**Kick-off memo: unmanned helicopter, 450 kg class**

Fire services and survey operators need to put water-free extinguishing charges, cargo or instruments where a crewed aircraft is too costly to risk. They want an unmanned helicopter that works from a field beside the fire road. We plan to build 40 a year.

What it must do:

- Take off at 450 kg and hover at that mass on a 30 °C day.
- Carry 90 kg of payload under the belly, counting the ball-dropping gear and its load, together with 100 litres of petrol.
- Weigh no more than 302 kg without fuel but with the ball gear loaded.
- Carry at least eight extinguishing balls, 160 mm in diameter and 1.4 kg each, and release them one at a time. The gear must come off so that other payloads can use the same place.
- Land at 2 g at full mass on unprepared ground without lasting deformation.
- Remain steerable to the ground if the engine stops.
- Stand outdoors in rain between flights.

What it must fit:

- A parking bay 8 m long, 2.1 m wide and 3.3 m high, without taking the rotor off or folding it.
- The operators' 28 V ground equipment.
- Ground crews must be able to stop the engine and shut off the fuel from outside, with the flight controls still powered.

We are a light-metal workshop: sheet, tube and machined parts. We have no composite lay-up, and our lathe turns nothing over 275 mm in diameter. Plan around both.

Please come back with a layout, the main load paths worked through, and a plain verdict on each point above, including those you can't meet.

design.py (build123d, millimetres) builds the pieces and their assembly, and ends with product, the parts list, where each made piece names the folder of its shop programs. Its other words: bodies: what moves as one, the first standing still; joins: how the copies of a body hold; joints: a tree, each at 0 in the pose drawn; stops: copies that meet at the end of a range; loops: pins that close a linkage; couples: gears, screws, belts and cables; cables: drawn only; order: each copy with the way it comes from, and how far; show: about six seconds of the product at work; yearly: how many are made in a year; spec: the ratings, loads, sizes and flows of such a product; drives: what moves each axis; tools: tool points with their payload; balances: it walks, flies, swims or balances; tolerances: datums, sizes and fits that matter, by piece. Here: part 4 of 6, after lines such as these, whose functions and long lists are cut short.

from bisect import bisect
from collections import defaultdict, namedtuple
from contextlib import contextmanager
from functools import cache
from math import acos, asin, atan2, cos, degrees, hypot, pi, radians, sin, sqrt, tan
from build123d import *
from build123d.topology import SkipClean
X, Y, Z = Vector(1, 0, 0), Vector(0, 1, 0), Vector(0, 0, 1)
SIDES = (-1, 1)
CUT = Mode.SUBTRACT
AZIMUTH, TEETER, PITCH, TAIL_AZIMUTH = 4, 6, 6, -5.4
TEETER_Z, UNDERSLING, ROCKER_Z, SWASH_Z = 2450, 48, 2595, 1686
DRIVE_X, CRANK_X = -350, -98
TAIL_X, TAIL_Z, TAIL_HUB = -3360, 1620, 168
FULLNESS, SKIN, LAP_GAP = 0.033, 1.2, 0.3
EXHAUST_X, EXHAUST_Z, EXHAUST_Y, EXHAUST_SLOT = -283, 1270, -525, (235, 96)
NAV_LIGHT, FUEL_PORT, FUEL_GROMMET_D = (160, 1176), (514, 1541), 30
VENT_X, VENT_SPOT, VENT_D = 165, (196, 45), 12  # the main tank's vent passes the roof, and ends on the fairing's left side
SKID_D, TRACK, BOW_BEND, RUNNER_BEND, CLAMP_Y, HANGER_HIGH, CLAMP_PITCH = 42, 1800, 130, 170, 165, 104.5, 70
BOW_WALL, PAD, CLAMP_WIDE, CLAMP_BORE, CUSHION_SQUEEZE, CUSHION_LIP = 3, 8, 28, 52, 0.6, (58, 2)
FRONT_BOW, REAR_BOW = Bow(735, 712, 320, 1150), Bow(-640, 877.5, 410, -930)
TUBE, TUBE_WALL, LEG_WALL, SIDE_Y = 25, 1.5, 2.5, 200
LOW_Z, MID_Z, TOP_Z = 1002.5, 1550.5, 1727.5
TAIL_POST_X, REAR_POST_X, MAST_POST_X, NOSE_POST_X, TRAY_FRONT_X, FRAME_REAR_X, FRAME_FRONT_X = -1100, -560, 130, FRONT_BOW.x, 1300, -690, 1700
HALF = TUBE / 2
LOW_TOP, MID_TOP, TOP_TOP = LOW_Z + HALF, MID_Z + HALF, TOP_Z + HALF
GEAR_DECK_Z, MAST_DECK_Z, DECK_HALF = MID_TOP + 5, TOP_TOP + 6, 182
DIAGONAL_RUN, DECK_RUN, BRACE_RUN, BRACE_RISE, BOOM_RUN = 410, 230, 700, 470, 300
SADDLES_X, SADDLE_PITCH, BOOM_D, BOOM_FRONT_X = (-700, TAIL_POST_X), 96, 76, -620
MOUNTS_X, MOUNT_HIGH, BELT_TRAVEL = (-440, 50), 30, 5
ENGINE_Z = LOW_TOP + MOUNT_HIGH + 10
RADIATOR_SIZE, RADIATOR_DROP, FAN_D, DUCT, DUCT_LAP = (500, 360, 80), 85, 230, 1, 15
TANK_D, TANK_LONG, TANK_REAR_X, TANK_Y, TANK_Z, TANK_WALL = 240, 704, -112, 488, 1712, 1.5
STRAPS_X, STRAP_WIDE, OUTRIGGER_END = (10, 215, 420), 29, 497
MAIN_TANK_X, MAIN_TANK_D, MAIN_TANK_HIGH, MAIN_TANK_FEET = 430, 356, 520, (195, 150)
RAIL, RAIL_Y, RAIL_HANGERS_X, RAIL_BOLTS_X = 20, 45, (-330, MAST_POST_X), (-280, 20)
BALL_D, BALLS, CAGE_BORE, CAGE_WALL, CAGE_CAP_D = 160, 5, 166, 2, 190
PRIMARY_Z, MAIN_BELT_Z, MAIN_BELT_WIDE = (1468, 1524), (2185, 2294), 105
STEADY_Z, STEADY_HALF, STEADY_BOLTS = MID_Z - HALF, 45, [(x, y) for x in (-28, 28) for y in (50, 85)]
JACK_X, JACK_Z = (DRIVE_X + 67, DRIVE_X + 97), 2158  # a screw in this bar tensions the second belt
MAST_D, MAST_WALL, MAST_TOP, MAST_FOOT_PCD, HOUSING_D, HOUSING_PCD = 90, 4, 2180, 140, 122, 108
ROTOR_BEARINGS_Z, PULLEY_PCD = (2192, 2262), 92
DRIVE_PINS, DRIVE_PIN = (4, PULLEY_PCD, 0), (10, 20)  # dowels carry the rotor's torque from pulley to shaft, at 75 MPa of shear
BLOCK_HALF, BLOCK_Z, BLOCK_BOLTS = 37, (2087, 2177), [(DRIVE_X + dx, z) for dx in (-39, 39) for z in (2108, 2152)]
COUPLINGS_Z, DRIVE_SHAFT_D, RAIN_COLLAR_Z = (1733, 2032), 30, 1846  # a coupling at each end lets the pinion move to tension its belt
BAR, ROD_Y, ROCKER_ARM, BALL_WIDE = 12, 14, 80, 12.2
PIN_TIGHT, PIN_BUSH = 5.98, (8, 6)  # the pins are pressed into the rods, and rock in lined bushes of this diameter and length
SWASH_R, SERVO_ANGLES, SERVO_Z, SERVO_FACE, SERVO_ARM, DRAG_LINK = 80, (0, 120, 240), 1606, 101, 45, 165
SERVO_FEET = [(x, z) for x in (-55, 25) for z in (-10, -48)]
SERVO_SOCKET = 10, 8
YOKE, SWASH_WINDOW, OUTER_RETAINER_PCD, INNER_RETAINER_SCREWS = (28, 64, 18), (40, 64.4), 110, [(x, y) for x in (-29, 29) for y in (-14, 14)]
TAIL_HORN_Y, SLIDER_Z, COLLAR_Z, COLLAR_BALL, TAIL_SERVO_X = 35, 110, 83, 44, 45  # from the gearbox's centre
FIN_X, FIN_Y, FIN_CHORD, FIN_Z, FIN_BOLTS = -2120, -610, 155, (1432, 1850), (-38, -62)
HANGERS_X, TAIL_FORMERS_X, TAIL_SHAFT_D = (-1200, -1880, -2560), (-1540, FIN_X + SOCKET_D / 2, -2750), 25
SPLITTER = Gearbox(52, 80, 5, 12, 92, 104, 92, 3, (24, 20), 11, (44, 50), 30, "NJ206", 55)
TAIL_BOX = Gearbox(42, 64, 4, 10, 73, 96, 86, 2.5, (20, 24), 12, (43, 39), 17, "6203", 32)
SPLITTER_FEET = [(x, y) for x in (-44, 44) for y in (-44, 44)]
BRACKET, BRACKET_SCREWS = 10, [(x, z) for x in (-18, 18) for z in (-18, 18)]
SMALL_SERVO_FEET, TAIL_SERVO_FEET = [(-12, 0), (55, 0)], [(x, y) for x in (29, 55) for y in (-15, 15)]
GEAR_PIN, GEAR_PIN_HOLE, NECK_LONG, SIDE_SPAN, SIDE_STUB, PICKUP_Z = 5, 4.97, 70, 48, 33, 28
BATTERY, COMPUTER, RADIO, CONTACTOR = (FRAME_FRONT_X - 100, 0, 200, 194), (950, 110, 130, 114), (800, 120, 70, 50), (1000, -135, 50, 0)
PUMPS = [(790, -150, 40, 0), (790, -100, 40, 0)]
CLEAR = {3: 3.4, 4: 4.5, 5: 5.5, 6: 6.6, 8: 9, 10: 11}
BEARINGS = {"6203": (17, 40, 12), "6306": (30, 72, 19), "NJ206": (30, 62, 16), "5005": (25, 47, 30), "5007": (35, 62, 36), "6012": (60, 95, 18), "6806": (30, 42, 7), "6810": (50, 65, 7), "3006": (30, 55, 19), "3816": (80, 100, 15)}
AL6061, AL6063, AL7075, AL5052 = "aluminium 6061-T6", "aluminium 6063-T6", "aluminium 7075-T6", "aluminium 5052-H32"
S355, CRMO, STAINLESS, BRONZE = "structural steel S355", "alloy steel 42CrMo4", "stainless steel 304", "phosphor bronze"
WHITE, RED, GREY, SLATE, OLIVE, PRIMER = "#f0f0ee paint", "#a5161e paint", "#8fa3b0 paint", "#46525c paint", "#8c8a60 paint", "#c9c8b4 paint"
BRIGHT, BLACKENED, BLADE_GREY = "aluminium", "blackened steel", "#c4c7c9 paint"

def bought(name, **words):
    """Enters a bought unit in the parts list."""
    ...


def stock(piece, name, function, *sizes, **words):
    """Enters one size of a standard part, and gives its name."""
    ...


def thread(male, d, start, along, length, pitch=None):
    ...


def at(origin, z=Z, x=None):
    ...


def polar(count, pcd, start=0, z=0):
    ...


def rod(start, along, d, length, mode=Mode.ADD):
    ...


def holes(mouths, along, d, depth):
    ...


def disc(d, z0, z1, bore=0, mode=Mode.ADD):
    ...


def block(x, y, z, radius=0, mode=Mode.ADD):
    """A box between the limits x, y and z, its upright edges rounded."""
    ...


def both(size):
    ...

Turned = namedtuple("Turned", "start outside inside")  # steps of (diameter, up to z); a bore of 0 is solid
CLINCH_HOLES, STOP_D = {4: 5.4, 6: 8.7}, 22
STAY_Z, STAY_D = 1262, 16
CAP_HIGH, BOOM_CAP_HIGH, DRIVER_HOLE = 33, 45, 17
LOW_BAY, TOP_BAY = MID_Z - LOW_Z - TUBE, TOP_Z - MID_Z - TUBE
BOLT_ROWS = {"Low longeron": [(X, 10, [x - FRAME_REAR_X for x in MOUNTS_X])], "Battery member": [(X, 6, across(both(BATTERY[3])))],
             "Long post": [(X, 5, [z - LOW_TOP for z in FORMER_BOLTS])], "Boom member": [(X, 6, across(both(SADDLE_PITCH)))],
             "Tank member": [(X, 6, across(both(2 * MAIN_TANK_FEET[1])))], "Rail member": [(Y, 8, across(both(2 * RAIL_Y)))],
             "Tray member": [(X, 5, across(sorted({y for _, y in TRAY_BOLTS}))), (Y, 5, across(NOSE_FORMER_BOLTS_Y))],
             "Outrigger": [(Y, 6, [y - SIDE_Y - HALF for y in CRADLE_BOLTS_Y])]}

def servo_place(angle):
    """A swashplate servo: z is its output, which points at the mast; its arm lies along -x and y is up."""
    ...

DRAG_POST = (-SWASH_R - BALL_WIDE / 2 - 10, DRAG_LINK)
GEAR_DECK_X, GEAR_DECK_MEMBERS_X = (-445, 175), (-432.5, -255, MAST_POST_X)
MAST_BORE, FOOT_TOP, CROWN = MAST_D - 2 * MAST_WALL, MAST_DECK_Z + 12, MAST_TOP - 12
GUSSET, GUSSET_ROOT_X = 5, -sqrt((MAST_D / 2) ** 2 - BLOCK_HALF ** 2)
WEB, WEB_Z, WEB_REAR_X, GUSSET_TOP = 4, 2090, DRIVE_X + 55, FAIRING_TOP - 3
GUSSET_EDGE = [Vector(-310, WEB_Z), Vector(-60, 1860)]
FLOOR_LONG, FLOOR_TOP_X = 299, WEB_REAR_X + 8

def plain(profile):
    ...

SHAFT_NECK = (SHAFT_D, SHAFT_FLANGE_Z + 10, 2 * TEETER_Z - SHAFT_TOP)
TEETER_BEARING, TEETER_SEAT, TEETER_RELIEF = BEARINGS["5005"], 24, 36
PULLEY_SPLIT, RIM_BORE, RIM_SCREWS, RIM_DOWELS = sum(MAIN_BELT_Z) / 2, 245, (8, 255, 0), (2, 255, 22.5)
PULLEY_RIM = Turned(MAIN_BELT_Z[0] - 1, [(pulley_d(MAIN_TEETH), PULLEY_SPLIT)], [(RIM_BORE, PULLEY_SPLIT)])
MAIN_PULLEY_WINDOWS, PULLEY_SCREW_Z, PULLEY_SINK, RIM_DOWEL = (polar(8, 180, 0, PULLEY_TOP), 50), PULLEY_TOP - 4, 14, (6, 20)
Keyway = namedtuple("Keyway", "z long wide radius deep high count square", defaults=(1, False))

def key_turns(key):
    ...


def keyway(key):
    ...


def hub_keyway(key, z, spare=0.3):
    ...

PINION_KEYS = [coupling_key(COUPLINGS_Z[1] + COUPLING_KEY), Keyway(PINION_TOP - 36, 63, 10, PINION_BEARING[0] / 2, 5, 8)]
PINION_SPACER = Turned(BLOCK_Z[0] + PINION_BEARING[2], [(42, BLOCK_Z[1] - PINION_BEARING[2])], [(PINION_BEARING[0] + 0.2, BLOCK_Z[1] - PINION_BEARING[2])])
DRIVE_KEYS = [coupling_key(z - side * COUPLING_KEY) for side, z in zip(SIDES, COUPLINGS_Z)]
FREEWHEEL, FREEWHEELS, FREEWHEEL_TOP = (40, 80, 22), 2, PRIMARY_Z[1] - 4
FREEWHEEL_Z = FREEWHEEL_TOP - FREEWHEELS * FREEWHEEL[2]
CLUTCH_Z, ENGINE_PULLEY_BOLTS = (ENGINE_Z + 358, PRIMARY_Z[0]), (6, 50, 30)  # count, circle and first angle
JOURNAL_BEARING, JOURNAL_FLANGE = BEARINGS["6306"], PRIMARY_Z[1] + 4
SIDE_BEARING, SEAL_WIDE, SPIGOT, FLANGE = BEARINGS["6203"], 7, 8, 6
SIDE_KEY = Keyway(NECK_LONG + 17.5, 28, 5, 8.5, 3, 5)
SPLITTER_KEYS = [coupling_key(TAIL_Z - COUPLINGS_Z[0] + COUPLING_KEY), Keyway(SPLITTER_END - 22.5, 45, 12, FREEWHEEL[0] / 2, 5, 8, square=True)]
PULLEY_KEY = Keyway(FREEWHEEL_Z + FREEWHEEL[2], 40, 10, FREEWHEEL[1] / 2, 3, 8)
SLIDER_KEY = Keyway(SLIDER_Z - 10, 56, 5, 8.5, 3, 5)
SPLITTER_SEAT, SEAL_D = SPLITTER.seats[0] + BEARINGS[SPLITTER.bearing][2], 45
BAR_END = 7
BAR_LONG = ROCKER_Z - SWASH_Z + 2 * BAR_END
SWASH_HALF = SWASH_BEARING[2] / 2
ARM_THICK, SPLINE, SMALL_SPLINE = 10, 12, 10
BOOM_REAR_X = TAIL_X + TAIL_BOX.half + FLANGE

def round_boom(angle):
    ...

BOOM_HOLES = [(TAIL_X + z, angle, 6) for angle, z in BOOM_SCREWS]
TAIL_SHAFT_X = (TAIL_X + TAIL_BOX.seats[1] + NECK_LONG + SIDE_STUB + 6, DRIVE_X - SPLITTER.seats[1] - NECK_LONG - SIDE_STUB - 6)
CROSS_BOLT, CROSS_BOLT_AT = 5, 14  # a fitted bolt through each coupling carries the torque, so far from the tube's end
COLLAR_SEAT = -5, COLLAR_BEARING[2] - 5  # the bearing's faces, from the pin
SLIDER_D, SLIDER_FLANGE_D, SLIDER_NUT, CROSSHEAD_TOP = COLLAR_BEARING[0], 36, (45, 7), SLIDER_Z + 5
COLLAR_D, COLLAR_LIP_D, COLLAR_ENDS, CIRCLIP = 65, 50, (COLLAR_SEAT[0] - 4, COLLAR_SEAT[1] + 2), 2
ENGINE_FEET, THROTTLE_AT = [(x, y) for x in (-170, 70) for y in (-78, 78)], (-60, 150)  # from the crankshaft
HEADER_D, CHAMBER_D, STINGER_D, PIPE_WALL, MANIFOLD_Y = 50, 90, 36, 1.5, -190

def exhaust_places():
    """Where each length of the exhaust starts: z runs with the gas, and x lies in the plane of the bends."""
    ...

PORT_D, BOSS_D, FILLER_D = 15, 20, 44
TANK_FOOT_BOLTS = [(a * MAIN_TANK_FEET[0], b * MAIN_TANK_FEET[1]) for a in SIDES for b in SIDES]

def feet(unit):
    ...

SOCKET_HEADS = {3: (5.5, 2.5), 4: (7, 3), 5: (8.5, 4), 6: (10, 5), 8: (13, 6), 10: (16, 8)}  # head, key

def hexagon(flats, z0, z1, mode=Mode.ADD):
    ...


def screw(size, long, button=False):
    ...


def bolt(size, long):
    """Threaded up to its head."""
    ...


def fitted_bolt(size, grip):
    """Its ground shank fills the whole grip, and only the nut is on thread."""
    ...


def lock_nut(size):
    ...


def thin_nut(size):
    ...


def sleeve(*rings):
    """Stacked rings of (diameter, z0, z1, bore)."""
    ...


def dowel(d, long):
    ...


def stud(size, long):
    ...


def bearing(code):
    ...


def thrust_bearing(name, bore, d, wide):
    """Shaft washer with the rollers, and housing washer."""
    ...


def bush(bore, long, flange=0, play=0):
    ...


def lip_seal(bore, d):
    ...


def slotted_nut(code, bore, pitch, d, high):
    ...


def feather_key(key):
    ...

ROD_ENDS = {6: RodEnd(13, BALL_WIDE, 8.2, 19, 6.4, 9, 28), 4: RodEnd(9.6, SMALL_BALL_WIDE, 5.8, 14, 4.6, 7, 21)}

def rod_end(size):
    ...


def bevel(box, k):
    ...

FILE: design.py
Coupling = namedtuple("Coupling", "d hub long bores screw offset seat")
DRIVE_COUPLING, TAIL_COUPLING = Coupling(104, 63, 84, (DRIVE_SHAFT_D, DRIVE_SHAFT_D), 6, 22.5, 8), Coupling(52, 46, 68, (17, TAIL_SHAFT_D), 4, 17, 4)
CROSS_BOLT_GRIP = 44
CROSS_BOLT_SEAT = at((CROSS_BOLT_GRIP / 2, 0, 3 + CROSS_BOLT_AT), X)


def coupling_screw(c, side):
    return at((side * c.seat, side * c.offset, side * (c.long / 4 + 5)), X * side)


def coupling_threads(c):
    return [thread(False, c.screw, coupling_screw(c, side).position - X * side * (c.seat + 1), -X * side, 2.4 * c.screw + 2) for side in SIDES]


def coupling(c):
    """Two slit hubs with a flexible disc pack between them."""
    with BuildPart() as part:
        for side, bore in zip(SIDES, c.bores):
            disc(c.hub, *sorted((side * 2, side * c.long / 2)), bore)
            disc(c.d, *sorted((side * 2, side * 9)), bore)
            block(both(2), sorted((0, side * c.d)), sorted((side * 10, side * c.long)), mode=CUT)
            mouth = coupling_screw(c, side).position
            holes([mouth], X * side, SOCKET_HEADS[c.screw][0] + 0.6, c.hub)
            holes([mouth], -X * side, CLEAR[c.screw], c.seat)
            holes([mouth], -X * side, c.screw, c.hub)
        disc(c.d - 4, -2, 2, 12)
        if c is DRIVE_COUPLING:
            for side in SIDES:
                hub_keyway(DRIVE_KEYS[0], sorted((side * 2, side * c.long)))
        else:
            hub_keyway(SIDE_KEY, (-c.long, -2))
            holes([CROSS_BOLT_SEAT.position], -X, CROSS_BOLT, CROSS_BOLT_GRIP)
            for side in SIDES:
                holes([(side * CROSS_BOLT_GRIP / 2, 0, CROSS_BOLT_SEAT.position.Z)], X * side, 13, c.hub)
    return part.part


@bought("flexible disc coupling with clamping hubs, 450 Nm, 675 Nm peak, bores 30 and 30 with two keyways each", material=AL7075, finish=BRIGHT, threads=coupling_threads(DRIVE_COUPLING))
def make_drive_coupling():
    return coupling(DRIVE_COUPLING)


@bought("flexible disc coupling with clamping hubs, 45 Nm, bore 17 with keyway, bore 25 with cross hole 5 H7", material=AL7075, finish=BRIGHT, threads=coupling_threads(TAIL_COUPLING))
def make_tail_coupling():
    return coupling(TAIL_COUPLING)


# ---- Engine: the crankshaft is its z axis, and it stands on z = 0
ENGINE = "two-stroke petrol motor, two cylinders, 850 cm3, liquid-cooled, injected, 75 kW at 5900 rpm, with water pump, thermostat, header tank, control unit, solenoid starter and 28 V 1.5 kW generator"
CYLINDERS_Z, THROTTLE_FOOT = (135, 270), 68
PORT = Vector(EXHAUST_X - CRANK_X, MANIFOLD_Y, EXHAUST_Z - ENGINE_Z)


@bought(ENGINE, material="aluminium A356", finish="aluminium", grams=46500, threads=[thread(False, 10, (x, y, 0), Z, 22) for x, y in ENGINE_FEET])
def make_engine():
    with BuildPart() as part:
        block((-185, 85), (-95, 95), (0, 28), 15)
        disc(200, 28, 62)
        disc(160, 62, 355)
        for z in CYLINDERS_Z:
            disc(190, z - 40, z + 40)
            add(at((-60, 0, z), -X, Z) * Solid.make_box(128, 136, 215, Plane((-64, -68, 0))))
            rod((-275, 0, z), -X, 124, 42)
            rod((-317, 0, z), -X, 22, 50)
            rod((PORT.X, -60, z), Vector(0, -100, PORT.Z - z), 48, hypot(100, PORT.Z - z) - 20)
            rod((THROTTLE_AT[0], 60, z), Y, 62, 125)
            rod((THROTTLE_AT[0], 185, z), Y, 104, 90)
        rod((PORT.X, -110, PORT.Z), -Y, 70, 55)
        rod((PORT.X, -165, PORT.Z), -Y, HEADER_D - 4.4, 25)
        rod((100, -45, 62), Z, 72, 165)
        rod((75, -45, 40), Z, 100, 30)
        rod((*THROTTLE_AT, THROTTLE_FOOT + 12), Z, 26, 240)
        holes([PORT], Y, 40, 70)
        holes([(*THROTTLE_AT, THROTTLE_FOOT)], Z, 10.1, 245)
        disc(21, 292, 300, mode=CUT)
        holes([(0, 0, 20)], Z, 35.1, 335)
        disc(70.1, 199.95, 230.05, mode=CUT)
        holes([(x, y, 0) for x, y in ENGINE_FEET], Z, 10, 22)
    return part.part


CRANK_END, CRANK_KEY = 405, Keyway(384, 28, 8, 15, 4, 7)


@bought(ENGINE, material=CRMO, finish="steel", threads=[thread(False, 10, Z * CRANK_END, -Z, 26)])
def make_crankshaft():
    with BuildPart() as part:
        for ring in ((35, 20.05, 358), (70, 200, 230), (30, 358, CRANK_END)):
            disc(*ring)
        holes([Z * CRANK_END], -Z, 10, 26)
        keyway(CRANK_KEY)
    return part.part


@bought(ENGINE, material=STAINLESS, finish="stainless steel", grams=150)
def make_throttle_spindle():
    with BuildPart() as part:
        disc(10, 0, 244.9)
        disc(20, 0, 11.9)
        block(both(SMALL_SPLINE + 0.05), both(SMALL_SPLINE + 0.05), (0, 8), mode=CUT)
    return part.part


@bought("centrifugal clutch 160 mm with rubber torsional damper, 180 Nm, engaging at 2800 rpm, keyed bore 30", material="steel C45", finish=BLACKENED, grams=3900,
        threads=[thread(False, 6, p, -Z, 16) for p in polar(*ENGINE_PULLEY_BOLTS, CLUTCH_Z[1])])
def make_clutch():
    low, high = CLUTCH_Z
    with BuildPart() as part:
        disc(160, low, high - 12)
        disc(140, high - 12, high - 2)
        disc(96, high - 2, high)
        disc(32, high, high + 10)
        holes([(0, 0, low)], Z, 30, 48)
        holes([(0, 0, low)], Z, CLEAR[10], 70)
        hub_keyway(CRANK_KEY, (low, low + 48))
        holes(polar(*ENGINE_PULLEY_BOLTS, high), -Z, 6, 16)
    return part.part


RADIATOR_STUBS, FANS_X, FAN_MOTOR = [(-RADIATOR_SIZE[0] / 2 - 15, side * 100, -25) for side in SIDES], both(FAN_D + 8), (90, 62)
COOLANT_BORE = 25


@bought("two-row radiator 500 x 360 x 80, 650 W/K, with 25 mm stubs, drain and two 230 mm brushless fans, 28 V 240 W each", material=AL6061, finish="#303234 paint", grams=8600)
def make_radiator():
    long, wide, deep = RADIATOR_SIZE
    with BuildPart() as part:
        block(both(long), both(wide), (-deep, 0))
        with GridLocations(20, 0, 18, 1):
            with Locations((0, 0, -deep)):
                Box(10, wide - 20, 8, mode=CUT)
        for stub in RADIATOR_STUBS:
            rod(stub, X, COOLANT_BORE, 15)
        for x in FANS_X:
            rod((x, 0, 0), Z, FAN_D + 6, 35)
            holes([(x, 0, 0)], Z, FAN_D, 35)
            rod((x, 0, 0), Z, *FAN_MOTOR)
            with Locations((x, 0, 29)):
                for angle in range(0, 180, 45):
                    Box(FAN_D + 2, 3, 12, rotation=(0, 0, angle))
        holes(TANK_FOOT_BOLTS, -Z, CLEAR[6], deep)
    return part.part


@bought("pipe clamp 90 x 25 with tab, stainless", material=STAINLESS, finish="#9a7c4e paint", grams=110)
def make_exhaust_band():
    with BuildPart() as part:
        disc(CHAMBER_D + 3, -12.5, 12.5, CHAMBER_D)
        block((0, BAND_TAB + 14), (CHAMBER_D / 2, CHAMBER_D / 2 + 1.5), both(25))
        holes([(BAND_TAB, 40, 0)], Y, CLEAR[8], 10)
    return part.part


@bought("exhaust pipe clamp 50 x 20, stainless", material=STAINLESS, finish="stainless steel", grams=70)
def make_header_clamp():
    with BuildPart() as part:
        disc(HEADER_D + 3, -10, 10)
        block((HEADER_D / 2, HEADER_D / 2 + 13), both(18), both(14))
        rod((HEADER_D / 2 + 7, -16, 0), Y, 8, 32)
        holes([(0, 0, -10)], Z, HEADER_D, 20)
    return part.part


STAY_END = exhaust_places()[5].inverse() * Pos(REAR_POST_X, EXHAUST_Y, STAY_Z)
BAND_TAB = abs(STAY_END.position.X)


@bought("T-bolt band clamp 240 x 29, stainless", material=STAINLESS, finish=SLATE, grams=210)
def make_tank_band():
    r = TANK_D / 2
    with BuildPart() as part:
        disc(TANK_D + 2, *both(STRAP_WIDE), TANK_D)
        for side in SIDES:
            block((r - 4, r + 11), sorted((side * 24, side * 40)), both(18))
        rod((r + 6, -52, 0), Y, 6, 92)
        holes([(0, 0, -20)], Z, TANK_D, 40)
    return part.part


UNION_HIGH, BOSS_HIGH, BARB = 18, 10, 34
BOSS_THREAD = [thread(True, 14, (0, 0, 0), -Z, BOSS_HIGH - 1)]


def union(hose):
    return sleeve((PORT_D - 0.2, -3, 0, hose - 1), (19, 0, 6, hose - 1), (hose + 1, 6, UNION_HIGH, hose - 1))


@bought("weld-in union for 10 mm hose, aluminium", material=AL6061, finish=BRIGHT)
def make_hose_union():
    return union(10)


@bought("weld-in union for 6 mm hose, aluminium", material=AL6061, finish=BRIGHT)
def make_vent_union():
    return union(6)


@bought("weld-in boss M14 x 1.5, aluminium", material=AL6061, finish=BRIGHT, threads=[thread(False, 14, Z * BOSS_HIGH, -Z, BOSS_HIGH)])
def make_tank_boss():
    return sleeve((BOSS_D, -2, 0, 9), (26, 0, BOSS_HIGH, 14))


COCK_OUTLET = TANK_Z - TANK_D / 2 - BOSS_HIGH - FUEL_PORT[1]


@bought("angle fuel cock M14 x 1.5 with strainer, water drain and 10 mm hose tail", material=AL6061, finish="#303234 paint", grams=90, threads=BOSS_THREAD)
def make_fuel_cock():
    with BuildPart() as part:
        disc(14, 1 - BOSS_HIGH, 0)
        hexagon(19, 0, 8)
        disc(20, 8, COCK_OUTLET + 11)
        rod((-16, 0, COCK_OUTLET), X, 11, BARB + 16)
        block((-19, -15), both(8), (COCK_OUTLET - 26, COCK_OUTLET + 6))
    return part.part


VALVE_OUTLET, VALVE_HIGH, SENDER_HIGH = 15, 62, 22


@bought("solenoid fuel shut-off valve M14 x 1.5, normally closed, 28 V 10 W", material=AL6061, finish="#303234 paint", grams=220, threads=BOSS_THREAD)
def make_fuel_valve():
    with BuildPart() as part:
        disc(14, 1 - BOSS_HIGH, 0)
        block(both(34), both(34), (0, 30), 3)
        disc(32, 30, VALVE_HIGH)
        rod((0, 0, VALVE_OUTLET), X, 6, BARB)
    return part.part


@bought("capacitive fuel level sender M14 x 1.5, probe 510 mm, 28 V 20 mA", material=AL6061, finish=BRIGHT, grams=110, threads=BOSS_THREAD)
def make_level_sender():
    return sleeve((8, -BOSS_HIGH - 510, 0), (14, 1 - BOSS_HIGH, 0), (30, 0, SENDER_HIGH))


@bought("snap-in tank vent with flame gauze, for 6 mm hose", material="PA6", finish="#f0f0ee plastic")
def make_tank_vent():
    return sleeve((7, -14, 0, 5), (VENT_D - 0.2, -5, 0.3, 5), (VENT_D + 1.2, -4, -SKIN - 0.6, 5), (18, 0.3, 3, 5))


@bought("weld-in flush filler, bore 38, with vented cap, aluminium", material=AL6061, finish="#303234 paint", grams=70)
def make_filler():
    return sleeve((FILLER_D, -8, 0, 38), (FILLER_D + 6, 0, 5), (24, 5, 8))


@bought("fire-extinguishing ball 160 mm, dry powder", material="foam", finish="#c8202a plastic", grams=1400, prop=True)
def make_fire_ball():
    with BuildPart() as part:
        Sphere(BALL_D / 2)
    return part.part


# ---- Servos: the output turns about z, in front of the face z = 0
BIG_SERVO = "brushless servo actuator 28 V, 30 Nm rated, 90 Nm stall, 200 deg/s, steel gears, magnetic encoder, CAN, IP67"
SMALL_SERVO = "brushless servo actuator 28 V, 8 Nm rated, 24 Nm stall, 240 deg/s, steel gears, magnetic encoder, CAN, IP67"
SLOW_SERVO = "brushless servo actuator 28 V, 30 Nm rated, 90 Nm stall, 60 deg/s, steel gears, magnetic encoder, CAN, IP67"
SERVO_DROP, SMALL_SERVO_DEEP = SERVO_Z - GEAR_DECK_Z, 62
ARM_SEAT, TAIL_ARM_SEAT = SERVO_FACE - SWASH_R - BALL_WIDE / 2 - ARM_THICK, TAIL_BOX.half + BRACKET - COLLAR_BALL - ARM_THICK / 2
SMALL_ARM_SEAT, SMALL_ARM_THICK = 3, 8


def output_room(d):
    disc(d + 0.1, -22, 0, mode=CUT)
    disc(d + 6.1, -14.05, -5.95, mode=CUT)


def servo_output(d, seat_, square, long, size):
    with BuildPart() as part:
        disc(d, -21.9, seat_)
        disc(d + 6, -14, -6)
        block(both(square), both(square), (seat_, seat_ + long - 0.3))
        holes([Z * (seat_ + long)], -Z, size, 13)
    return part.part


@bought(BIG_SERVO, material=AL6061, finish="black anodised aluminium", grams=1750, threads=[thread(False, 5, (x, -SERVO_DROP, z), Y, 12) for x, z in SERVO_FEET])
def make_swash_servo():
    with BuildPart() as part:
        block((-75, 35), (-SERVO_DROP, 30), (-58, 0), 6)
        rod((*SERVO_SOCKET, -58), -Z, 16, 10)
        output_room(20)
        holes([(x, -SERVO_DROP, z) for x, z in SERVO_FEET], Y, 5, 12)
    return part.part


@bought(BIG_SERVO, material=STAINLESS, finish="stainless steel", threads=[thread(False, 5, Z * (ARM_SEAT + ARM_THICK - 0.3), -Z, 12.7)])
def make_swash_servo_output():
    return servo_output(20, ARM_SEAT, SPLINE, ARM_THICK, 5)


@bought(SMALL_SERVO, material=AL6061, finish="#6f7050 paint", grams=440, threads=[thread(False, 4, (x, y, -SMALL_SERVO_DEEP), Z, 10) for x, y in SMALL_SERVO_FEET])
def make_small_servo():
    with BuildPart() as part:
        block((-19, 63), both(30), (-SMALL_SERVO_DEEP, 0), 5)
        rod((63, 0, -40), X, 12, 8)
        output_room(15)
        holes([(x, y, -SMALL_SERVO_DEEP) for x, y in SMALL_SERVO_FEET], Z, 4, 10)
    return part.part


@bought(SMALL_SERVO, material=STAINLESS, finish="stainless steel", grams=30, threads=[thread(False, 3, Z * (SMALL_ARM_SEAT + SMALL_ARM_THICK - 0.3), -Z, 12.7)])
def make_small_servo_output():
    return servo_output(15, SMALL_ARM_SEAT, SMALL_SPLINE, SMALL_ARM_THICK, 3)


@bought(SLOW_SERVO, material=AL6061, finish="#6f7050 paint", grams=850, threads=[thread(False, 5, (x, y, 0), -Z, 12) for x, y in TAIL_SERVO_FEET])
def make_tail_servo():
    with BuildPart() as part:
        block((-22, 63), both(44), (-SMALL_SERVO_DEEP, 0), 5)
        rod((63, 0, -40), X, 12, 8)
        output_room(20)
        holes(TAIL_SERVO_FEET, -Z, 5, 12)
    return part.part


@bought(SLOW_SERVO, material=STAINLESS, finish="stainless steel", threads=[thread(False, 5, Z * (TAIL_ARM_SEAT + ARM_THICK - 0.3), -Z, 12.7)])
def make_tail_servo_output():
    return servo_output(20, TAIL_ARM_SEAT, SPLINE, ARM_THICK, 5)


ARM_WASHER, STOP_WASHER = 1.2, 1.6


@bought("wide washer ISO 7093 M5", material=STAINLESS, finish="stainless steel")
def make_arm_washer():
    return sleeve((15, 0, ARM_WASHER, 5.3))


@bought("wide washer ISO 7093 M6", material=STAINLESS, finish="stainless steel")
def make_stop_washer():
    return sleeve((18, 0, STOP_WASHER, 6.4))


# ---- Units on the avionics tray
def tapped_feet(unit, size):
    return [thread(False, size, (x - unit[0], y - unit[1], 0), Z, 12) for x, y in feet(unit)]


def housing(unit, size, long, wide, high, sockets):
    """A box on tapped feet, with (x, y, diameter) of the sockets on its lid."""
    with BuildPart() as part:
        block(both(long), both(wide), (0, high), 6)
        for x, y, d in sockets:
            rod((x, y, high), Z, d, SOCKET_HIGH)
        holes([(x - unit[0], y - unit[1], 0) for x, y in feet(unit)], Z, size, 12)
    return part.part


SOCKET_HIGH = 12
BATTERY_BOX = 240, 170, 200, [(-95, -50, 18), (-95, 50, 18)]
COMPUTER_BOX = 150, 100, 55, [(x, y, 14) for x in (-55, -20, 15, 50) for y in (-25, 25)]
RADIO_BOX = 90, 70, 32, [(25, 0, 14), (-25, 0, 8)]
CONTACTOR_BOX = 66, 50, 60, [(-18, -10, 10), (18, -10, 10), (0, 14, 8)]  # switched stud, battery stud, coil
PUMP_BOX = 90, 42, 42, [(-30, 0, 12), (0, 0, 8), (30, 0, 12)]


BATTERY_FLANGE, COMPUTER_FLANGE = 4, 3


def flanged_box(unit, size, flange, long, wide, high, sockets):
    """A box that is screwed down by its foot flange."""
    with BuildPart() as part:
        block(both(long), both(unit[3] + 3.3 * size), (0, flange), 6)
        block(both(long), both(wide), (0, high), 6)
        for x, y, d in sockets:
            rod((x, y, high), Z, d, SOCKET_HIGH)
        holes([(x - unit[0], y - unit[1], 0) for x, y in feet(unit)], Z, CLEAR[size], flange)
    return part.part


@bought("lithium iron phosphate battery 25.6 V 38 Ah with foot flange, protection board, thermistor and 100 A fuse", finish="#26282c plastic", material="ABS V0", grams=9500)
def make_battery():
    return flanged_box(BATTERY, 6, BATTERY_FLANGE, *BATTERY_BOX)


@bought("helicopter autopilot 28 V 15 W with foot flange, inertial unit, compass, barometer, satellite receiver, governor and CAN", finish="#27405e paint", material=AL6061, grams=1100)
def make_autopilot():
    return flanged_box(COMPUTER, 4, COMPUTER_FLANGE, *COMPUTER_BOX)


@bought("data link radio 28 V 20 W", finish="#303234 paint", material=AL6061, grams=350, threads=tapped_feet(RADIO, 4))
def make_radio():
    return housing(RADIO, 4, *RADIO_BOX)


@bought("master contactor 28 V 150 A", finish="black plastic", material="PBT-GF30 V0", grams=420, threads=tapped_feet(CONTACTOR, 4))
def make_contactor():
    return housing(CONTACTOR, 4, *CONTACTOR_BOX)


@bought("electric fuel pump 24 V 50 W, with filter, bypass valve and 3 bar regulator", finish="zinc steel", material=AL6061, grams=550, threads=tapped_feet(PUMPS[0], 4))
def make_fuel_pump():
    return housing(PUMPS[0], 4, *PUMP_BOX)


@bought("LED navigation light 28 V 4 W, self-adhesive", finish="#dfe3e6 plastic", material="PC", grams=45)
def make_navigation_light():
    with BuildPart() as part:
        with BuildSketch():
            with BuildLine():
                Spline((-50, 0), (-15, 12), (25, 17), (45, 0), tangents=((1, 1), (0, -1)))
                Line((45, 0), (-50, 0))
            make_face()
        revolve(axis=Axis.X, revolution_arc=180)
    return part.part


@bought("low-profile antenna 50 mm for satellite and data link bands, self-adhesive", finish="#f0f0ee plastic", material="ASA", grams=40)
def make_antenna():
    return plain(Turned(0, [(50, 6), (42, 9)], None))


def grommet(groove, d):
    lip, bore = 0.1 - groove, d - 4
    return stock(f"Grommet {groove}", f"rubber grommet {bore} for a {d} mm hole, groove {groove}", sleeve, (d + 5, lip - 1.5, lip, bore), (d, lip, 0.1, bore), (d + 5, 0.1, 1.6, bore),
                 material="rubber NBR", finish="black rubber")


@bought("key switch 22 mm, snap-in, 28 V 3 A, IP67", finish="black plastic", material="PA6 V0", grams=50)
def make_master_key():
    return sleeve((STOP_D, -32, 0), (STOP_D + 1.6, -5, -SKIN - 0.25), (28, 0, 8))


@bought("emergency stop button 22 mm, snap-in, two normally closed contacts, 28 V 16 A, IP67", finish="red plastic", material="PA6 V0", grams=50)
def make_stop_button():
    return sleeve((STOP_D, -32, 0), (STOP_D + 1.6, -5, -SKIN - 0.25), (28, 0, 8), (36, 8, 18))


# ======== Assembly, in the order of the work

places, bodies, joins, joints, loops, stops = defaultdict(list), defaultdict(list, frame=[]), [], [], [], []
order = []
benches = [order]
ORIGIN, OVER, HANDS = Location(), Rot(180, 0, 0), [(-1, "Right"), (1, "Left")]
SECTION, SIDE_VIEW = at((0, 0, 0), X, Y), at((0, 0, 0), -Y, X)  # for plates drawn in y and z, and in x and z


def up(place):
    return Plane(place).z_dir


def fore(place):
    return Plane(place).x_dir


def numbers(v):
    return [round(c, 5) for c in v]


def copy(piece, place, body="frame", **held):
    """Places one copy. held: the joins to copies already there, such as weld=[...]."""
    places[piece].append(place)
    name = f"{piece}-{len(places[piece])}"
    bodies[body].append(name)
    joins.extend([name, other, kind] for kind, others in held.items() for other in ([others] if isinstance(others, str) else others))
    return name


def step(names, way, travel):
    """way: where they come from, or a list of moves from their place outward."""
    benches[-1].append({"put": names} | ({"path": [numbers(move) for move in way]} if isinstance(way, list) else {"from": numbers(way), "travel": travel} if way else {}))


def put(piece, place=ORIGIN, way=None, travel=0, body="frame", **held):
    step([name := copy(piece, place, body, **held)], way, travel)
    return name


@contextmanager
def group(name, way=None, travel=0):
    """What is built aside, and then goes in as one."""
    benches.append([])
    yield
    done = benches.pop()
    benches[-1].append({"group": name, "steps": done})
    step(["@" + name], way, travel)


def put_each(piece, spots, way, travel, body="frame", **held):
    for spot in spots:
        put(piece, spot, way or up(spot), travel, body, **held)


def screws(size, long, seats, body="frame", button=False, grip=None, aside=None):
    """Screws whose heads bear at the seats, z outward; with a grip, a lock nut sits so far below. aside: a move before they are in line."""
    for spot in seats:
        put(screw(size, long, button), spot, [up(spot) * (long + 1), aside] if aside else up(spot), long + 1, body)
    if grip:
        put_each(lock_nut(size), [spot * Pos(0, 0, -grip) * OVER for spot in seats], None, long - grip + 2, body)


def fitted_bolts(size, grip, seats, body):
    put_each(fitted_bolt(size, grip), seats, None, grip + 16, body)
    put_each(lock_nut(size), [spot * Pos(0, 0, -grip) * OVER for spot in seats], None, 16, body)


def on(place, points, z=0, down=False):
    """Seats at the points (x, y) of a place, at its height z."""
    return [place * Pos(p[0], p[1], z) * Rot(180 * down, 0, 0) for p in points]


def put_bearing(code, place, way, travel, turning, standing="frame", shaft=(), seat_=()):
    inner, outer = bearing(code)
    step(rings := [copy(inner, place, turning, press=shaft), copy(outer, place, standing, press=seat_)], way, travel)
    return rings


def put_key(key, place, body, shaft):
    put_each(feather_key(key), [place * turned * at((key.radius - key.deep, 0, key.z), X, Z) for turned in key_turns(key)], None, 10, body, press=() if key.square else shaft)


def put_pin_bushes(mouths, body, holder):
    put_each(bush(6, PIN_BUSH[1], play=0.03), mouths, None, 10, body, press=holder)


def joint(name, kind, on_, point, axis, **words):
    joints.append({"name": name, "type": kind, "on": on_, "moves": name, "at": numbers(point), "axis": numbers(axis), **words})

def link(name, size, ends, way, travel):
    """A rod with a ball end at each of two (body, place); each place has the ball's centre, and its screw along z."""
    (first, a), (second, b) = ends
    along, span = (b.position - a.position).normalized(), (b.position - a.position).length
    (ball, eye), e = rod_end(size), ROD_ENDS[size]
    long = 5 * round((span - 2 * e.reach + 3.4 * size) / 5)
    with group(name, way, travel):
        put(stud(size, long), at(a.position + along * (span + long) / 2, along), body=name)
        for (body, place), out in zip(ends, (along, -along)):
            square = at(place.position, out, up(place) - out * out.dot(up(place)))
            put(thin_nut(size), square * Pos(0, 0, e.reach), -out, 20, name)
            step([copy(eye, square, name), copy(ball, place * Rot(0, -90, 0), body)], -out, 20)
    joint(name, "ball", first, a.position, along, range=[-20, 20])
    loops.append({"between": [name, second], "type": "ball", "at": numbers(b.position), "axis": numbers(along)})


def ball_screw(size, long, body, place):
    screws(size, long, [place * Pos(0, 0, ROD_ENDS[size].wide / 2)], body)


# ---- Frame, TIG-welded in a jig
def lengthwise(x, side, z):
    return at((x, side * SIDE_Y, z), X, Z)


def crosswise(x, z):
    return at((x, HALF - SIDE_Y, z), Y, Z)


def upright(x, side, z):
    return at((x, side * SIDE_Y, z), Z, X)


def rising(x, side, z, run, rise):
    along = Vector(run, 0, rise).normalized()
    across_ = Vector(along.Z, 0, -along.X) * (1 if run > 0 else -1)
    return at((x, side * SIDE_Y, z), along, across_)


def put_tube(piece, place, way=None, travel=0, **held):
    """A frame tube; one that bolts pass through gets its sleeves on the bench, and their welds are dressed flush."""
    if piece not in BOLT_ROWS:
        return put(piece, place, way, travel, **held)
    with group(f"{piece} {len(places[piece]) + 1}", way, travel):
        name = put(piece, place, **held)
        for along, size, distances in BOLT_ROWS[piece]:
            put_each(f"Sleeve {size}", [place * at(Z * z, along) for z in distances], None, TUBE + 1, weld=name)
    return name


low, mid, top, posts, pads = {}, {}, {}, {}, {}


def side_truss(side):
    low[side] = put_tube("Low longeron", lengthwise(FRAME_REAR_X, side, LOW_Z))
    for x in (REAR_POST_X, MAST_POST_X, NOSE_POST_X):
        posts[x, side] = put_tube("Long post", upright(x, side, LOW_TOP), Z, 20, weld=low[side])
    diagonals = [put("Long diagonal", rising(x, side, LOW_TOP, -DIAGONAL_RUN, LOW_BAY), Z, 20, weld=low[side]) for x in (REAR_POST_X - 70, NOSE_POST_X - 95)]
    mid[side] = put_tube("Mid longeron", lengthwise(TAIL_POST_X - HALF, side, MID_Z), Z, 20, weld=diagonals + [posts[x, side] for x in (REAR_POST_X, MAST_POST_X, NOSE_POST_X)])
    upper = [put("Short post", upright(x, side, MID_TOP), Z, 20, weld=mid[side]) for x in (TAIL_POST_X, REAR_POST_X, MAST_POST_X)]
    upper += [put("Deck diagonal", rising(x, side, MID_TOP, run, TOP_BAY), Z, 20, weld=mid[side]) for x, run in ((REAR_POST_X + 60, DECK_RUN), (MAST_POST_X - 60, -DECK_RUN))]
    top[side] = put_tube("Top longeron", lengthwise(TAIL_POST_X - HALF, side, TOP_Z), Z, 20, weld=upper)
    put("Nose brace", rising(NOSE_POST_X + HALF + BRACE_RUN, side, LOW_TOP, -BRACE_RUN, BRACE_RISE), Y * side, 40, weld=[low[side], posts[NOSE_POST_X, side]])
    for x in STRAPS_X:
        put_tube("Outrigger", at((x, side * (SIDE_Y + HALF), MID_Z), Y * side, Z), Y * side, 20, weld=mid[side])
    front_leg = put("Front leg", upright(NOSE_POST_X, side, FRONT_BOW.z + HANGER_HIGH + PAD), -Z, 20, weld=low[side])
    for bow, holder in ((FRONT_BOW, front_leg), (REAR_BOW, low[side])):
        pad = at((bow.x, side * CLAMP_Y, bow.z + HANGER_HIGH), Z, X * side)
        pads[bow, side] = put("Foot pad", pad, -Z, 20, weld=holder)
        put("Weld nut", pad * Pos(0, 0, PAD), Z, 20, weld=pads[bow, side])


with group("right truss"):
    side_truss(-1)
    put("Exhaust stay", at((REAR_POST_X, -SIDE_Y - HALF, STAY_Z), -Y, X), -Y, 20, weld=posts[REAR_POST_X, -1])
members = {}
REAR_TIE_X = FRAME_REAR_X + HALF  # it lies on the rear bow's pads, and takes their side load
for rail, z, row in ((low, LOW_Z, [("Cross member", REAR_TIE_X), ("Cross member", REAR_POST_X), *(("Rail member", x) for x in RAIL_HANGERS_X), *(("Tank member", MAIN_TANK_X + s * MAIN_TANK_FEET[0]) for s in SIDES), ("Tray member", NOSE_POST_X), ("Tray member", TRAY_FRONT_X),
                                   *(("Battery member", BATTERY[0] + x) for x in both(BATTERY[2]))]),
                     (mid, MID_Z, [*(("Boom member", x) for x in SADDLES_X), *(("Cross member", x) for x in (*GEAR_DECK_MEMBERS_X, NOSE_POST_X))]),
                     (top, TOP_Z, [("Cross member", x) for x in (TAIL_POST_X + 45, REAR_POST_X, -MAST_POST_X, MAST_POST_X)])):
    for piece, x in row:
        members[x, z] = put_tube(piece, crosswise(x, z), Y, 20, weld=rail[-1])
with group("left truss", Y, 100):
    side_truss(1)
joins.extend([member, {LOW_Z: low, MID_Z: mid, TOP_Z: top}[z][1], "weld"] for (_, z), member in members.items())
joins.extend([members[REAR_TIE_X, LOW_Z], pads[REAR_BOW, side], "weld"] for side in SIDES)
bay = Vector(SADDLES_X[0] - SADDLES_X[1] - TUBE, BOOM_RUN, 0)
put("Boom diagonal", at((SADDLES_X[1] + HALF, -BOOM_RUN / 2, MID_Z), bay, Z.cross(bay)), Z, 30, weld=[members[x, MID_Z] for x in SADDLES_X])
put("Gearbox deck", Pos(0, 0, MID_TOP), X, 1000, weld=[members[x, MID_Z] for x in GEAR_DECK_MEMBERS_X])
put("Mast deck", Pos(0, 0, TOP_TOP), Z, 20, weld=[*top.values(), *(members[s * MAST_POST_X, TOP_Z] for s in SIDES)])

# ---- Mast and rotor shaft
ROTOR = Rot(0, 0, AZIMUTH)
DRIVE = Pos(DRIVE_X, 0, 0)
steady = put_bearing("6810", Pos(0, 0, MAST_DECK_Z), Z, 20, "rotor")
with group("mast", Z, 40):
    foot = put("Mast foot")
    tube = put("Mast tube", ORIGIN, Z, 30, weld=foot)
    put("Mast crown", ORIGIN, Z, 30, weld=tube)
    gussets = [put("Mast gusset", at((0, side * (BLOCK_HALF + GUSSET / 2) + GUSSET / 2, 0), -Y, X), Y * side, 20, weld=tube) for side in SIDES]
    web = put("Gusset web", Pos(0, 0, WEB_Z), -X, 30, weld=gussets + [tube])
    run, rise, _ = GUSSET_EDGE[1] - GUSSET_EDGE[0]
    put("Gusset floor", at((FLOOR_TOP_X, 0, WEB_Z), (rise, 0, -run), (run, 0, rise)), -Z, 20, weld=gussets + [web])
    put("Jack bar", Pos(0, 0, JACK_Z), Z, 30, weld=gussets)
screws(8, 30, on(ORIGIN, polar(8, MAST_FOOT_PCD, 22.5), FOOT_TOP), grip=FOOT_TOP - TOP_TOP)
with group("rotor cartridge", Z, 480):
    shaft = put("Rotor shaft", ROTOR, body="rotor")
    put_each(dowel(*DRIVE_PIN), on(ROTOR, polar(*DRIVE_PINS), SHAFT_NECK[1] - DRIVE_PIN[1]), -Z, 15, "rotor", press=shaft)
    with group("main pulley", -Z, 130):
        pulley = put("Main pulley", ROTOR, body="rotor")
        put_each(dowel(*RIM_DOWEL), on(ROTOR, polar(*RIM_DOWELS), PULLEY_SPLIT - RIM_DOWEL[1] / 2), -Z, 15, "rotor", press=pulley)
        put("Pulley rim", ROTOR, -Z, 15, "rotor")
        screws(5, 70, on(ROTOR, polar(*RIM_SCREWS), PULLEY_RIM.start, True), "rotor")
    screws(8, 22, on(ROTOR, polar(8, PULLEY_PCD, 22.5), PULLEY_SCREW_Z, True), "rotor")
    put_bearing("6012", Pos(0, 0, ROTOR_BEARINGS_Z[1]), -Z, 110, "rotor", shaft=shaft)
    put("Rotor housing", ORIGIN, -Z, 110)
    put("Rotor spacer", ORIGIN, -Z, 110, "rotor")
    put_bearing("6012", Pos(0, 0, ROTOR_BEARINGS_Z[0]), -Z, 40, "rotor", shaft=shaft)
    put(slotted_nut("KM12", 60, 2, 80, 11), Pos(0, 0, ROTOR_BEARINGS_Z[0] - 11), -Z, 20, "rotor")
    control_sleeve = put("Control sleeve", ROTOR, -Z, 50, "rotor", glue=shaft)
    put("Lower guide", ROTOR, -Z, 20, "rotor", glue=control_sleeve, press=steady[0])
    put("Upper guide", ROTOR, Z, 20, "rotor", press=shaft)
    for side in SIDES:
        bottom = ROTOR * at((0, side * TEETER_SEAT, TEETER_Z), Y * side)
        put_bearing("5005", bottom, up(bottom), 35, "teeter", "rotor", seat_=shaft)
screws(6, 25, on(ORIGIN, polar(6, HOUSING_PCD, 30), CROWN, True), aside=-Z * 35)

# ---- Swashplate, with the push bar and the cyclic rods
SWASH, ROCKER_AT = ROTOR * Pos(0, 0, SWASH_Z), ROTOR * Pos(0, 0, ROCKER_Z)
SPAN, ACROSS = fore(ROTOR), Plane(ROTOR).y_dir
BARS = [("Cyclic rod", "right rod", -ROD_Y), ("Push bar", "collective", 0), ("Cyclic rod", "left rod", ROD_Y)]
with group("swashplate", -Z, 1800):
    yoke = put("Swash yoke", SWASH, body="swash roll")
    put_pin_bushes([SWASH * at(X * side * YOKE[0] / 2 + Y * y, X * side) for side in SIDES for _, _, y in BARS] + [SWASH * at(Y * side * YOKE[1] / 2, Y * side) for side in SIDES], "swash roll", yoke)
    bars = {}
    for piece, body, y in BARS:
        bars[body] = put(piece, SWASH * Pos(0, y, -BAR_END), Z, 30, body)
        put(dowel(6, YOKE[0]), SWASH * at((-YOKE[0] / 2, y, 0), X), SPAN, 35, body, press=bars[body])
    ring = put("Turning ring", SWASH, -Z, 30, "swash pitch")
    for side in SIDES:
        put(dowel(6, 16), SWASH * at((0, side * 23.8, 0), Y * side), ACROSS * side, 25, "swash pitch", press=ring)
    put_bearing("3816", SWASH * Pos(0, 0, -SWASH_HALF), -Z, 30, "swash pitch", "swash ring", shaft=ring)
    put("Inner retainer", SWASH * Pos(0, 0, -SWASH_HALF - 2), -Z, 10, "swash pitch")
    screws(4, 8, on(SWASH, INNER_RETAINER_SCREWS, -SWASH_HALF - 2, True), "swash pitch", True)
    put("Standing ring", Pos(0, 0, SWASH_Z), -Z, 30, "swash ring")
    put("Outer retainer", Pos(0, 0, SWASH_Z + SWASH_HALF), Z, BAR_LONG, "swash ring")
    screws(4, 8, on(ORIGIN, polar(6, OUTER_RETAINER_PCD, 30), SWASH_Z + SWASH_HALF + 2), "swash ring", True)


def swash_ball(angle):
    return Rot(0, 0, angle) * at((SWASH_R, 0, SWASH_Z), X)


def fix_arm(seat_, body):
    put("Arm washer", seat_ * Pos(0, 0, ARM_THICK), up(seat_), 5, body)
    screws(5, 12, [seat_ * Pos(0, 0, ARM_THICK + ARM_WASHER)], body, True)


SERVOS = dict(zip(("front servo", "left servo", "right servo"), SERVO_ANGLES))
drives = []
for name, angle in SERVOS.items():
    place = servo_place(angle)
    eye = place * Pos(-SERVO_ARM, 0, SERVO_FACE - SWASH_R)
    with group(name, [Z * 4, X * (150 if angle == 0 else -300)]):
        step(unit := [copy("Swash servo", place), copy("Swash servo output", place, name)], None, 0)
        put("Servo arm", place * Pos(0, 0, ARM_SEAT), up(place), 15, name)
        fix_arm(place * Pos(0, 0, ARM_SEAT), name)
        joint(name, "hinge", "frame", place.position, up(place), range=[-24, 24])
        link(f"{name} link", 6, [(name, eye), ("swash ring", swash_ball(angle))], up(place), 20)
        ball_screw(6, 22, name, eye)
    screws(5, 16, [at((place * Pos(x, MID_TOP - SERVO_Z, z)).position, -Z) for x, z in SERVO_FEET])
    ball_screw(6, 25, "swash ring", swash_ball(angle))
    drives.append({"joint": name, "by": unit, "rated": 30, "peak": 90, "speed": 200})
post_ball = at((-SWASH_R, DRAG_LINK, SWASH_Z), X)
with group("drag link post", [Z * 4, -X * 200]):
    put("Link post", Pos(*DRAG_POST, 0))
    link("drag link", 6, [("frame", post_ball), ("swash ring", swash_ball(180))], X, 20)
    ball_screw(6, 30, "frame", post_ball)
screws(8, 20, on(ORIGIN, [DRAG_POST], MID_TOP, True))
ball_screw(6, 25, "swash ring", swash_ball(180))

# ---- Engine, clutch and first belt
CRANK = Pos(CRANK_X, 0, 0)
MOUNTS = [(x, side * SIDE_Y) for x in MOUNTS_X for side in SIDES]
THROTTLE = Pos(CRANK_X + THROTTLE_AT[0], THROTTLE_AT[1], ENGINE_Z + SMALL_SERVO_DEEP)
STEADY_BLOCK = at((CRANK_X, 0, MID_Z), Z, Y)
put("Steady block", STEADY_BLOCK, -Z, 40)
screws(8, 20, on(STEADY_BLOCK, STEADY_BOLTS, GEAR_DECK_Z - MID_Z))
with group("engine", [-Z * (JOURNAL_BEARING[2] + 1), Y * 600]):
    put("Engine plate", Pos(0, 0, ENGINE_Z - 10))
    step(throttle := [copy("Small servo", THROTTLE), copy("Small servo output", THROTTLE, "throttle")], Z, 10)
    screws(4, 18, on(THROTTLE, SMALL_SERVO_FEET, -SMALL_SERVO_DEEP - 10, True))
    step(engine := [copy("Engine", CRANK * Pos(0, 0, ENGINE_Z)), copy("Crankshaft", CRANK * Pos(0, 0, ENGINE_Z), "engine"),
                    copy("Throttle spindle", THROTTLE * Pos(0, 0, THROTTLE_FOOT - SMALL_SERVO_DEEP), "throttle")], Z, 100)
    put_each(bolt(10, 30), on(CRANK, ENGINE_FEET, ENGINE_Z - 10, True), None, 31)
    put_key(CRANK_KEY, CRANK * Pos(0, 0, ENGINE_Z), "engine", engine[1])
    put("Clutch", CRANK, Z, 60, "engine")
    screws(10, 40, on(CRANK, [(0, 0)], CLUTCH_Z[1] + 10), "engine")
    put("Engine pulley", CRANK, Z, 20, "engine")
    put("Primary belt", ORIGIN, Z, 60)
    journal = put("Pulley journal", CRANK, Z, 15, "engine")
    screws(6, 70, on(CRANK, polar(*ENGINE_PULLEY_BOLTS), JOURNAL_FLANGE), "engine")
    put_bearing("6306", CRANK * Pos(0, 0, STEADY_Z), Z, 20, "engine", shaft=journal)
for x, y in MOUNTS:
    put("Engine mount", Pos(x, y, LOW_TOP), Vector(0, y).normalized(), 50)
screws(10, 80, on(ORIGIN, MOUNTS, ENGINE_Z), grip=ENGINE_Z - LOW_Z + HALF)


# ---- Splitter gearbox, drive shaft and second belt
def gearbox(box, name, place, shaft_piece, through, side, angle=0, mesh=0):
    """Builds a gearbox at its place; through and side are the bodies of its two shafts, and mesh counts the teeth that the side one is turned on.
    Gives the two gears, the two shafts, and the place of the side shaft's coupling."""
    neck, (bore, _, wide), axis, out = place * at((0, 0, 0), X, Y), BEARINGS[box.bearing], up(place), fore(place)
    put(f"{name} case", place)
    with group(f"{name} through shaft", axis, 160):
        spun, long, way = place * Rot(0, 0, angle), *((40, -axis) if box is SPLITTER else (28, axis))
        shaft = put(shaft_piece, spun, body=through)
        if box is SPLITTER:
            put_bearing(box.bearing, place * Pos(0, 0, box.seats[0]), way, 180, through, shaft=shaft)
        wheel = put(bevel(box, 0), spun, way, 170, through)
        put(dowel(GEAR_PIN, long), pin := spun * at((0, -long / 2, box.seats[0] - GEAR_PIN), Y), up(pin), 45, through, press=[shaft, wheel])
        if box is SPLITTER:
            put("Gear spacer", place, way, 140, through)
        else:
            put_bearing(box.bearing, place * Pos(0, 0, box.seats[0]), way, 150, through, shaft=shaft)
        put_bearing(box.bearing, place * OVER * Pos(0, 0, box.seats[0]), -axis, 140, through, shaft=shaft)
    for end, shaft_d in ((place, SEAL_D if box is SPLITTER else bore), (place * OVER, bore * (box is SPLITTER))):
        cover = put(f"{name} cover", end, up(end), 160)
        screws(box.screw, long := 16 if box is SPLITTER else 14, on(end, polar(4, box.pcd, 45), box.half + FLANGE))
        put(lip_seal(shaft_d, box.seal), end * Pos(0, 0, box.seats[0] + wide + 2), up(end), 130, press=cover)
    back = neck * Pos(0, 0, box.seats[1])
    turned_ = Rot(0, 0, (180 + 360 * mesh - angle * box.teeth[0]) / box.teeth[1])
    with group(f"{name} neck", out, 45):
        housing_ = put(f"{name} neck", neck)
        rings = [put_bearing("6203", back * Pos(0, 0, z), way, 35, side)[0] for z, way in ((0, -out), (SIDE_SPAN, out))]
        stub = put("Side shaft", back * turned_, out, 100, side, press=rings)
        pinion_ = put(bevel(box, 1), neck * turned_, -out, 35, side)
        pin = back * turned_ * at((0, -14, -GEAR_PIN), Y)
        put(dowel(GEAR_PIN, 28), pin, up(pin), 45, side, press=[stub, pinion_])
        put(lip_seal(22, SIDE_BEARING[1]), back * Pos(0, 0, NECK_LONG - SEAL_WIDE), out, 45, press=housing_)
        put_key(SIDE_KEY, back * turned_, side, stub)
    screws(box.screw, long, on(neck, polar(4, box.neck_pcd, 45), box.half + FLANGE))
    put("Oil plug", place * at(-X * box.half, -X), -out, 12)
    return wheel, pinion_, shaft, stub, back * turned_ * Pos(0, 0, NECK_LONG + SIDE_STUB + 3)


def put_coupling(piece, sizes, place, body, shaft, way, travel=0):
    with group(f"{piece} {len(places[piece]) + 1}", way, travel):
        hubs = put(piece, place, body=body, clamp=shaft)
        screws(sizes.screw, {4: 16, 6: 22}[sizes.screw], [place * coupling_screw(sizes, side) for side in SIDES], body)
    return hubs


SPLIT, TAIL = at((DRIVE_X, 0, TAIL_Z), -Z, -X), at((TAIL_X, 0, TAIL_Z), -Y, X)
with group("splitter", Z, 290):
    split_wheel, split_pinion, split_shaft, split_stub, front_hubs = gearbox(SPLITTER, "Splitter", SPLIT, "Splitter shaft", "drive shaft", "tail shaft", mesh=-2)
    put("Speed pickup", PICKUP := SPLIT * at((0, SPLITTER.half, PICKUP_Z), Y), Y, 15)
    for key in SPLITTER_KEYS:
        put_key(key, SPLIT, "drive shaft", split_shaft)
screws(6, 16, on(DRIVE, SPLITTER_FEET, MID_TOP, True), aside=-Z * 90)
with group("primary pulley", [-Z * 56, Y * 400]):
    pulley = put("Primary pulley", DRIVE, body="drive shaft")
    put(feather_key(PULLEY_KEY), DRIVE * at((PULLEY_KEY.radius - PULLEY_KEY.deep, 0, PULLEY_KEY.z), X, Z), -Z, 55, "drive shaft", glue=pulley)  # with retaining compound
    for k in reversed(range(FREEWHEELS)):
        put("Freewheel", at((DRIVE_X, 0, FREEWHEEL_Z + k * FREEWHEEL[2]), Z, -X), -Z, 60, "drive shaft", press=pulley)
put("End washer", DRIVE * Pos(0, 0, FREEWHEEL_Z - 4), -Z, 30, "drive shaft")
put_each(screw(10, 20), on(DRIVE, [(0, 0)], FREEWHEEL_Z - 4, True), None, 28, "drive shaft")
KEYED = DRIVE * Rot(0, 0, 180)
lower_coupling = put_coupling("Drive coupling", DRIVE_COUPLING, KEYED * Pos(0, 0, COUPLINGS_Z[0]), "drive shaft", split_shaft, Z, 80)
with group("drive shaft", Z, 480):
    drive_shaft = put("Drive shaft", KEYED, body="drive shaft", clamp=lower_coupling)
    put("Rain collar", DRIVE * Pos(0, 0, RAIN_COLLAR_Z), -Z, 150, "drive shaft")
    put("Set screw", at((DRIVE_X, -23, RAIN_COLLAR_Z + 11), -Y), -Y, 12, "drive shaft")
    for key in DRIVE_KEYS:
        put_key(key, KEYED, "drive shaft", drive_shaft)
upper_coupling = put_coupling("Drive coupling", DRIVE_COUPLING, KEYED * Pos(0, 0, COUPLINGS_Z[1]), "drive shaft", drive_shaft, [Z * 42, -X * 120])
with group("pinion cartridge", Z, 260):
    pinion = put("Pinion shaft", KEYED, body="drive shaft", clamp=upper_coupling)
    put_key(PINION_KEYS[1], KEYED, "drive shaft", pinion)
    put("Belt pinion", KEYED, -Z, 260, "drive shaft")
    put("Pinion collar", DRIVE, -Z, 165, "drive shaft")
    put_bearing("5007", DRIVE * Pos(0, 0, PINION_SPACER.outside[0][1]), -Z, 160, "drive shaft", shaft=pinion)
    put("Pinion block", DRIVE, -Z, 160)
    put("Pinion spacer", DRIVE, -Z, 160, "drive shaft")
    put_bearing("5007", DRIVE * Pos(0, 0, BLOCK_Z[0]), -Z, 95, "drive shaft", shaft=pinion)
    put(slotted_nut("KM7", 35, 1.5, 52, 8), DRIVE * Pos(0, 0, BLOCK_Z[0] - 8), -Z, 55, "drive shaft")
    put_key(PINION_KEYS[0], KEYED, "drive shaft", pinion)
for side in SIDES:
    screws(8, 20, [at((x, side * (BLOCK_HALF + GUSSET), z), Y * side) for x, z in BLOCK_BOLTS])
put("Main belt", ORIGIN, Z, 300)
with group("belt jack", X, 50):
    put(bolt(10, 60), at((DRIVE_X + 49 + 60, 0, JACK_Z), X))
    put(thin_nut(10), at((JACK_X[1], 0, JACK_Z), X), -X, 55)
put("Pinion flange", DRIVE * Pos(0, 0, MAIN_BELT_Z[1]), Z, 10, "drive shaft")
screws(8, 16, on(DRIVE, [(0, 0)], MAIN_BELT_Z[1] + 2), "drive shaft", True)

# ---- Boom, tail drive and tail rotor
BOOM = at((0, 0, TAIL_Z), X, Y)
front_coupling = put_coupling("Tail coupling", TAIL_COUPLING, front_hubs, "tail shaft", split_stub, -X, 40)
saddle_bolts = [(x, y) for x in SADDLES_X for y in both(SADDLE_PITCH)]
put_each("Boom saddle", [at((x, 0, TAIL_Z), X, -Y) for x in SADDLES_X], [Z * 20, X * 60], 0)
screws(6, 40, on(ORIGIN, saddle_bolts, MID_Z - HALF, True))
with group("boom", -X, 600):
    boom = put("Boom", Pos(0, 0, TAIL_Z))
    tail_formers = [put(piece, Pos(x, 0, 0) * SECTION, -X, x - BOOM_REAR_X + 10, weld=boom) for piece, x in zip(("Cone former", "Fin former", "End former"), TAIL_FORMERS_X)]
    STRUT = at((FIN_X, 0, TAIL_Z), -Y, Z)
    put("Strut socket", STRUT, -X, 20, weld=tail_formers[1])
for x in SADDLES_X:
    put("Boom cap", at((x, 0, TAIL_Z), X, Y), [Z * 40, X * 100], clamp=boom)
screws(6, 60, on(ORIGIN, saddle_bolts, TAIL_Z + BOOM_CAP_HIGH))
TAIL_ROTOR = TAIL * Rot(0, 0, 90 + TAIL_AZIMUTH)
with group("tail drive", -X, 2900):
    tail_wheel, tail_pinion, tail_output, tail_stub, rear_hubs = gearbox(TAIL_BOX, "Tail", TAIL, "Tail output", "tail rotor", "tail shaft", 90 + TAIL_AZIMUTH)
    rear_coupling = put_coupling("Tail coupling", TAIL_COUPLING, rear_hubs, "tail shaft", tail_stub, X, 40)
    tail_shaft = put("Tail shaft", at((0, 0, TAIL_Z), X, fore(rear_hubs)), X, 40, "tail shaft", clamp=[front_coupling, rear_coupling])
    fitted_bolts(CROSS_BOLT, CROSS_BOLT_GRIP, [rear_hubs * CROSS_BOLT_SEAT], "tail shaft")
    for x in HANGERS_X[::-1]:
        with group(f"hanger at {x}", X, TAIL_SHAFT_X[1] - x + 20):
            bearing_sleeve = put("Bearing sleeve", BOOM * Pos(0, 0, x), body="tail shaft", glue=tail_shaft)
            _, outer = put_bearing("6806", BOOM * Pos(0, 0, x), X, 20, "tail shaft", shaft=bearing_sleeve)
            hanger = put("Shaft hanger", BOOM * Pos(0, 0, x), -X, 20, glue=outer)
            put("Hanger ring", BOOM * Pos(0, 0, x), X, 10, press=[hanger, boom])
fitted_bolts(CROSS_BOLT, CROSS_BOLT_GRIP, [front_hubs * CROSS_BOLT_SEAT], "tail shaft")
for x, angle, size in BOOM_HOLES:
    screws(size, 12, [at(Vector(x, 0, TAIL_Z) + round_boom(angle) * BOOM_D / 2, round_boom(angle))], button=True)
put_key(SLIDER_KEY, TAIL_ROTOR, "tail rotor", tail_output)
with group("pitch slider", -Y, 120):
    slider = put("Pitch slider", TAIL_ROTOR, body="tail slider")
    with group("pitch collar", -Y, 55):
        collar = put("Pitch collar", TAIL * Pos(0, 0, COLLAR_Z), body="tail collar")
        put_bearing("3006", TAIL * Pos(0, 0, COLLAR_Z + COLLAR_SEAT[0]), Y, 30, "tail slider", "tail collar", slider, collar)
        put("Collar circlip", TAIL * Pos(0, 0, COLLAR_Z + COLLAR_SEAT[0] - CIRCLIP), Y, 10, "tail collar", snap=collar)
    put("Slider spacer", TAIL, -Y, 40, "tail slider")
    put("Crosshead", TAIL_ROTOR * Pos(0, 0, SLIDER_Z) * OVER, -Y, 25, "tail slider", press=slider)
    put(slotted_nut("KM6", SLIDER_D, 1.5, *SLIDER_NUT), TAIL_ROTOR * Pos(0, 0, CROSSHEAD_TOP), -Y, 15, "tail slider")


TAIL_CENTRE = TAIL_ROTOR * Pos(0, 0, TAIL_HUB)
TAIL_GRIPS = {f"tail blade {k + 1}": TAIL_CENTRE * Rot(0, 0, 180 * k) * Rot(PITCH, 0, 0) for k in range(2)}


def along_span(grip, x, way=1):
    return grip * at(X * x, X * way, Y)


def put_straps(grip, body, piece, z):
    """One over the pitch plane and one under it, with their outer faces z from it."""
    for turned_ in (grip, grip * OVER):
        put(piece, turned_ * Pos(0, 0, -z), -up(turned_), 15, body)


def put_thrust(name, sizes, place, turning, standing):
    shaft_washer, housing_washer = thrust_bearing(f"cylindrical roller thrust bearing {name}, {' x '.join(map(str, sizes))}", *sizes)
    step([copy(shaft_washer, place, standing), copy(housing_washer, place, turning)], up(place), 50)
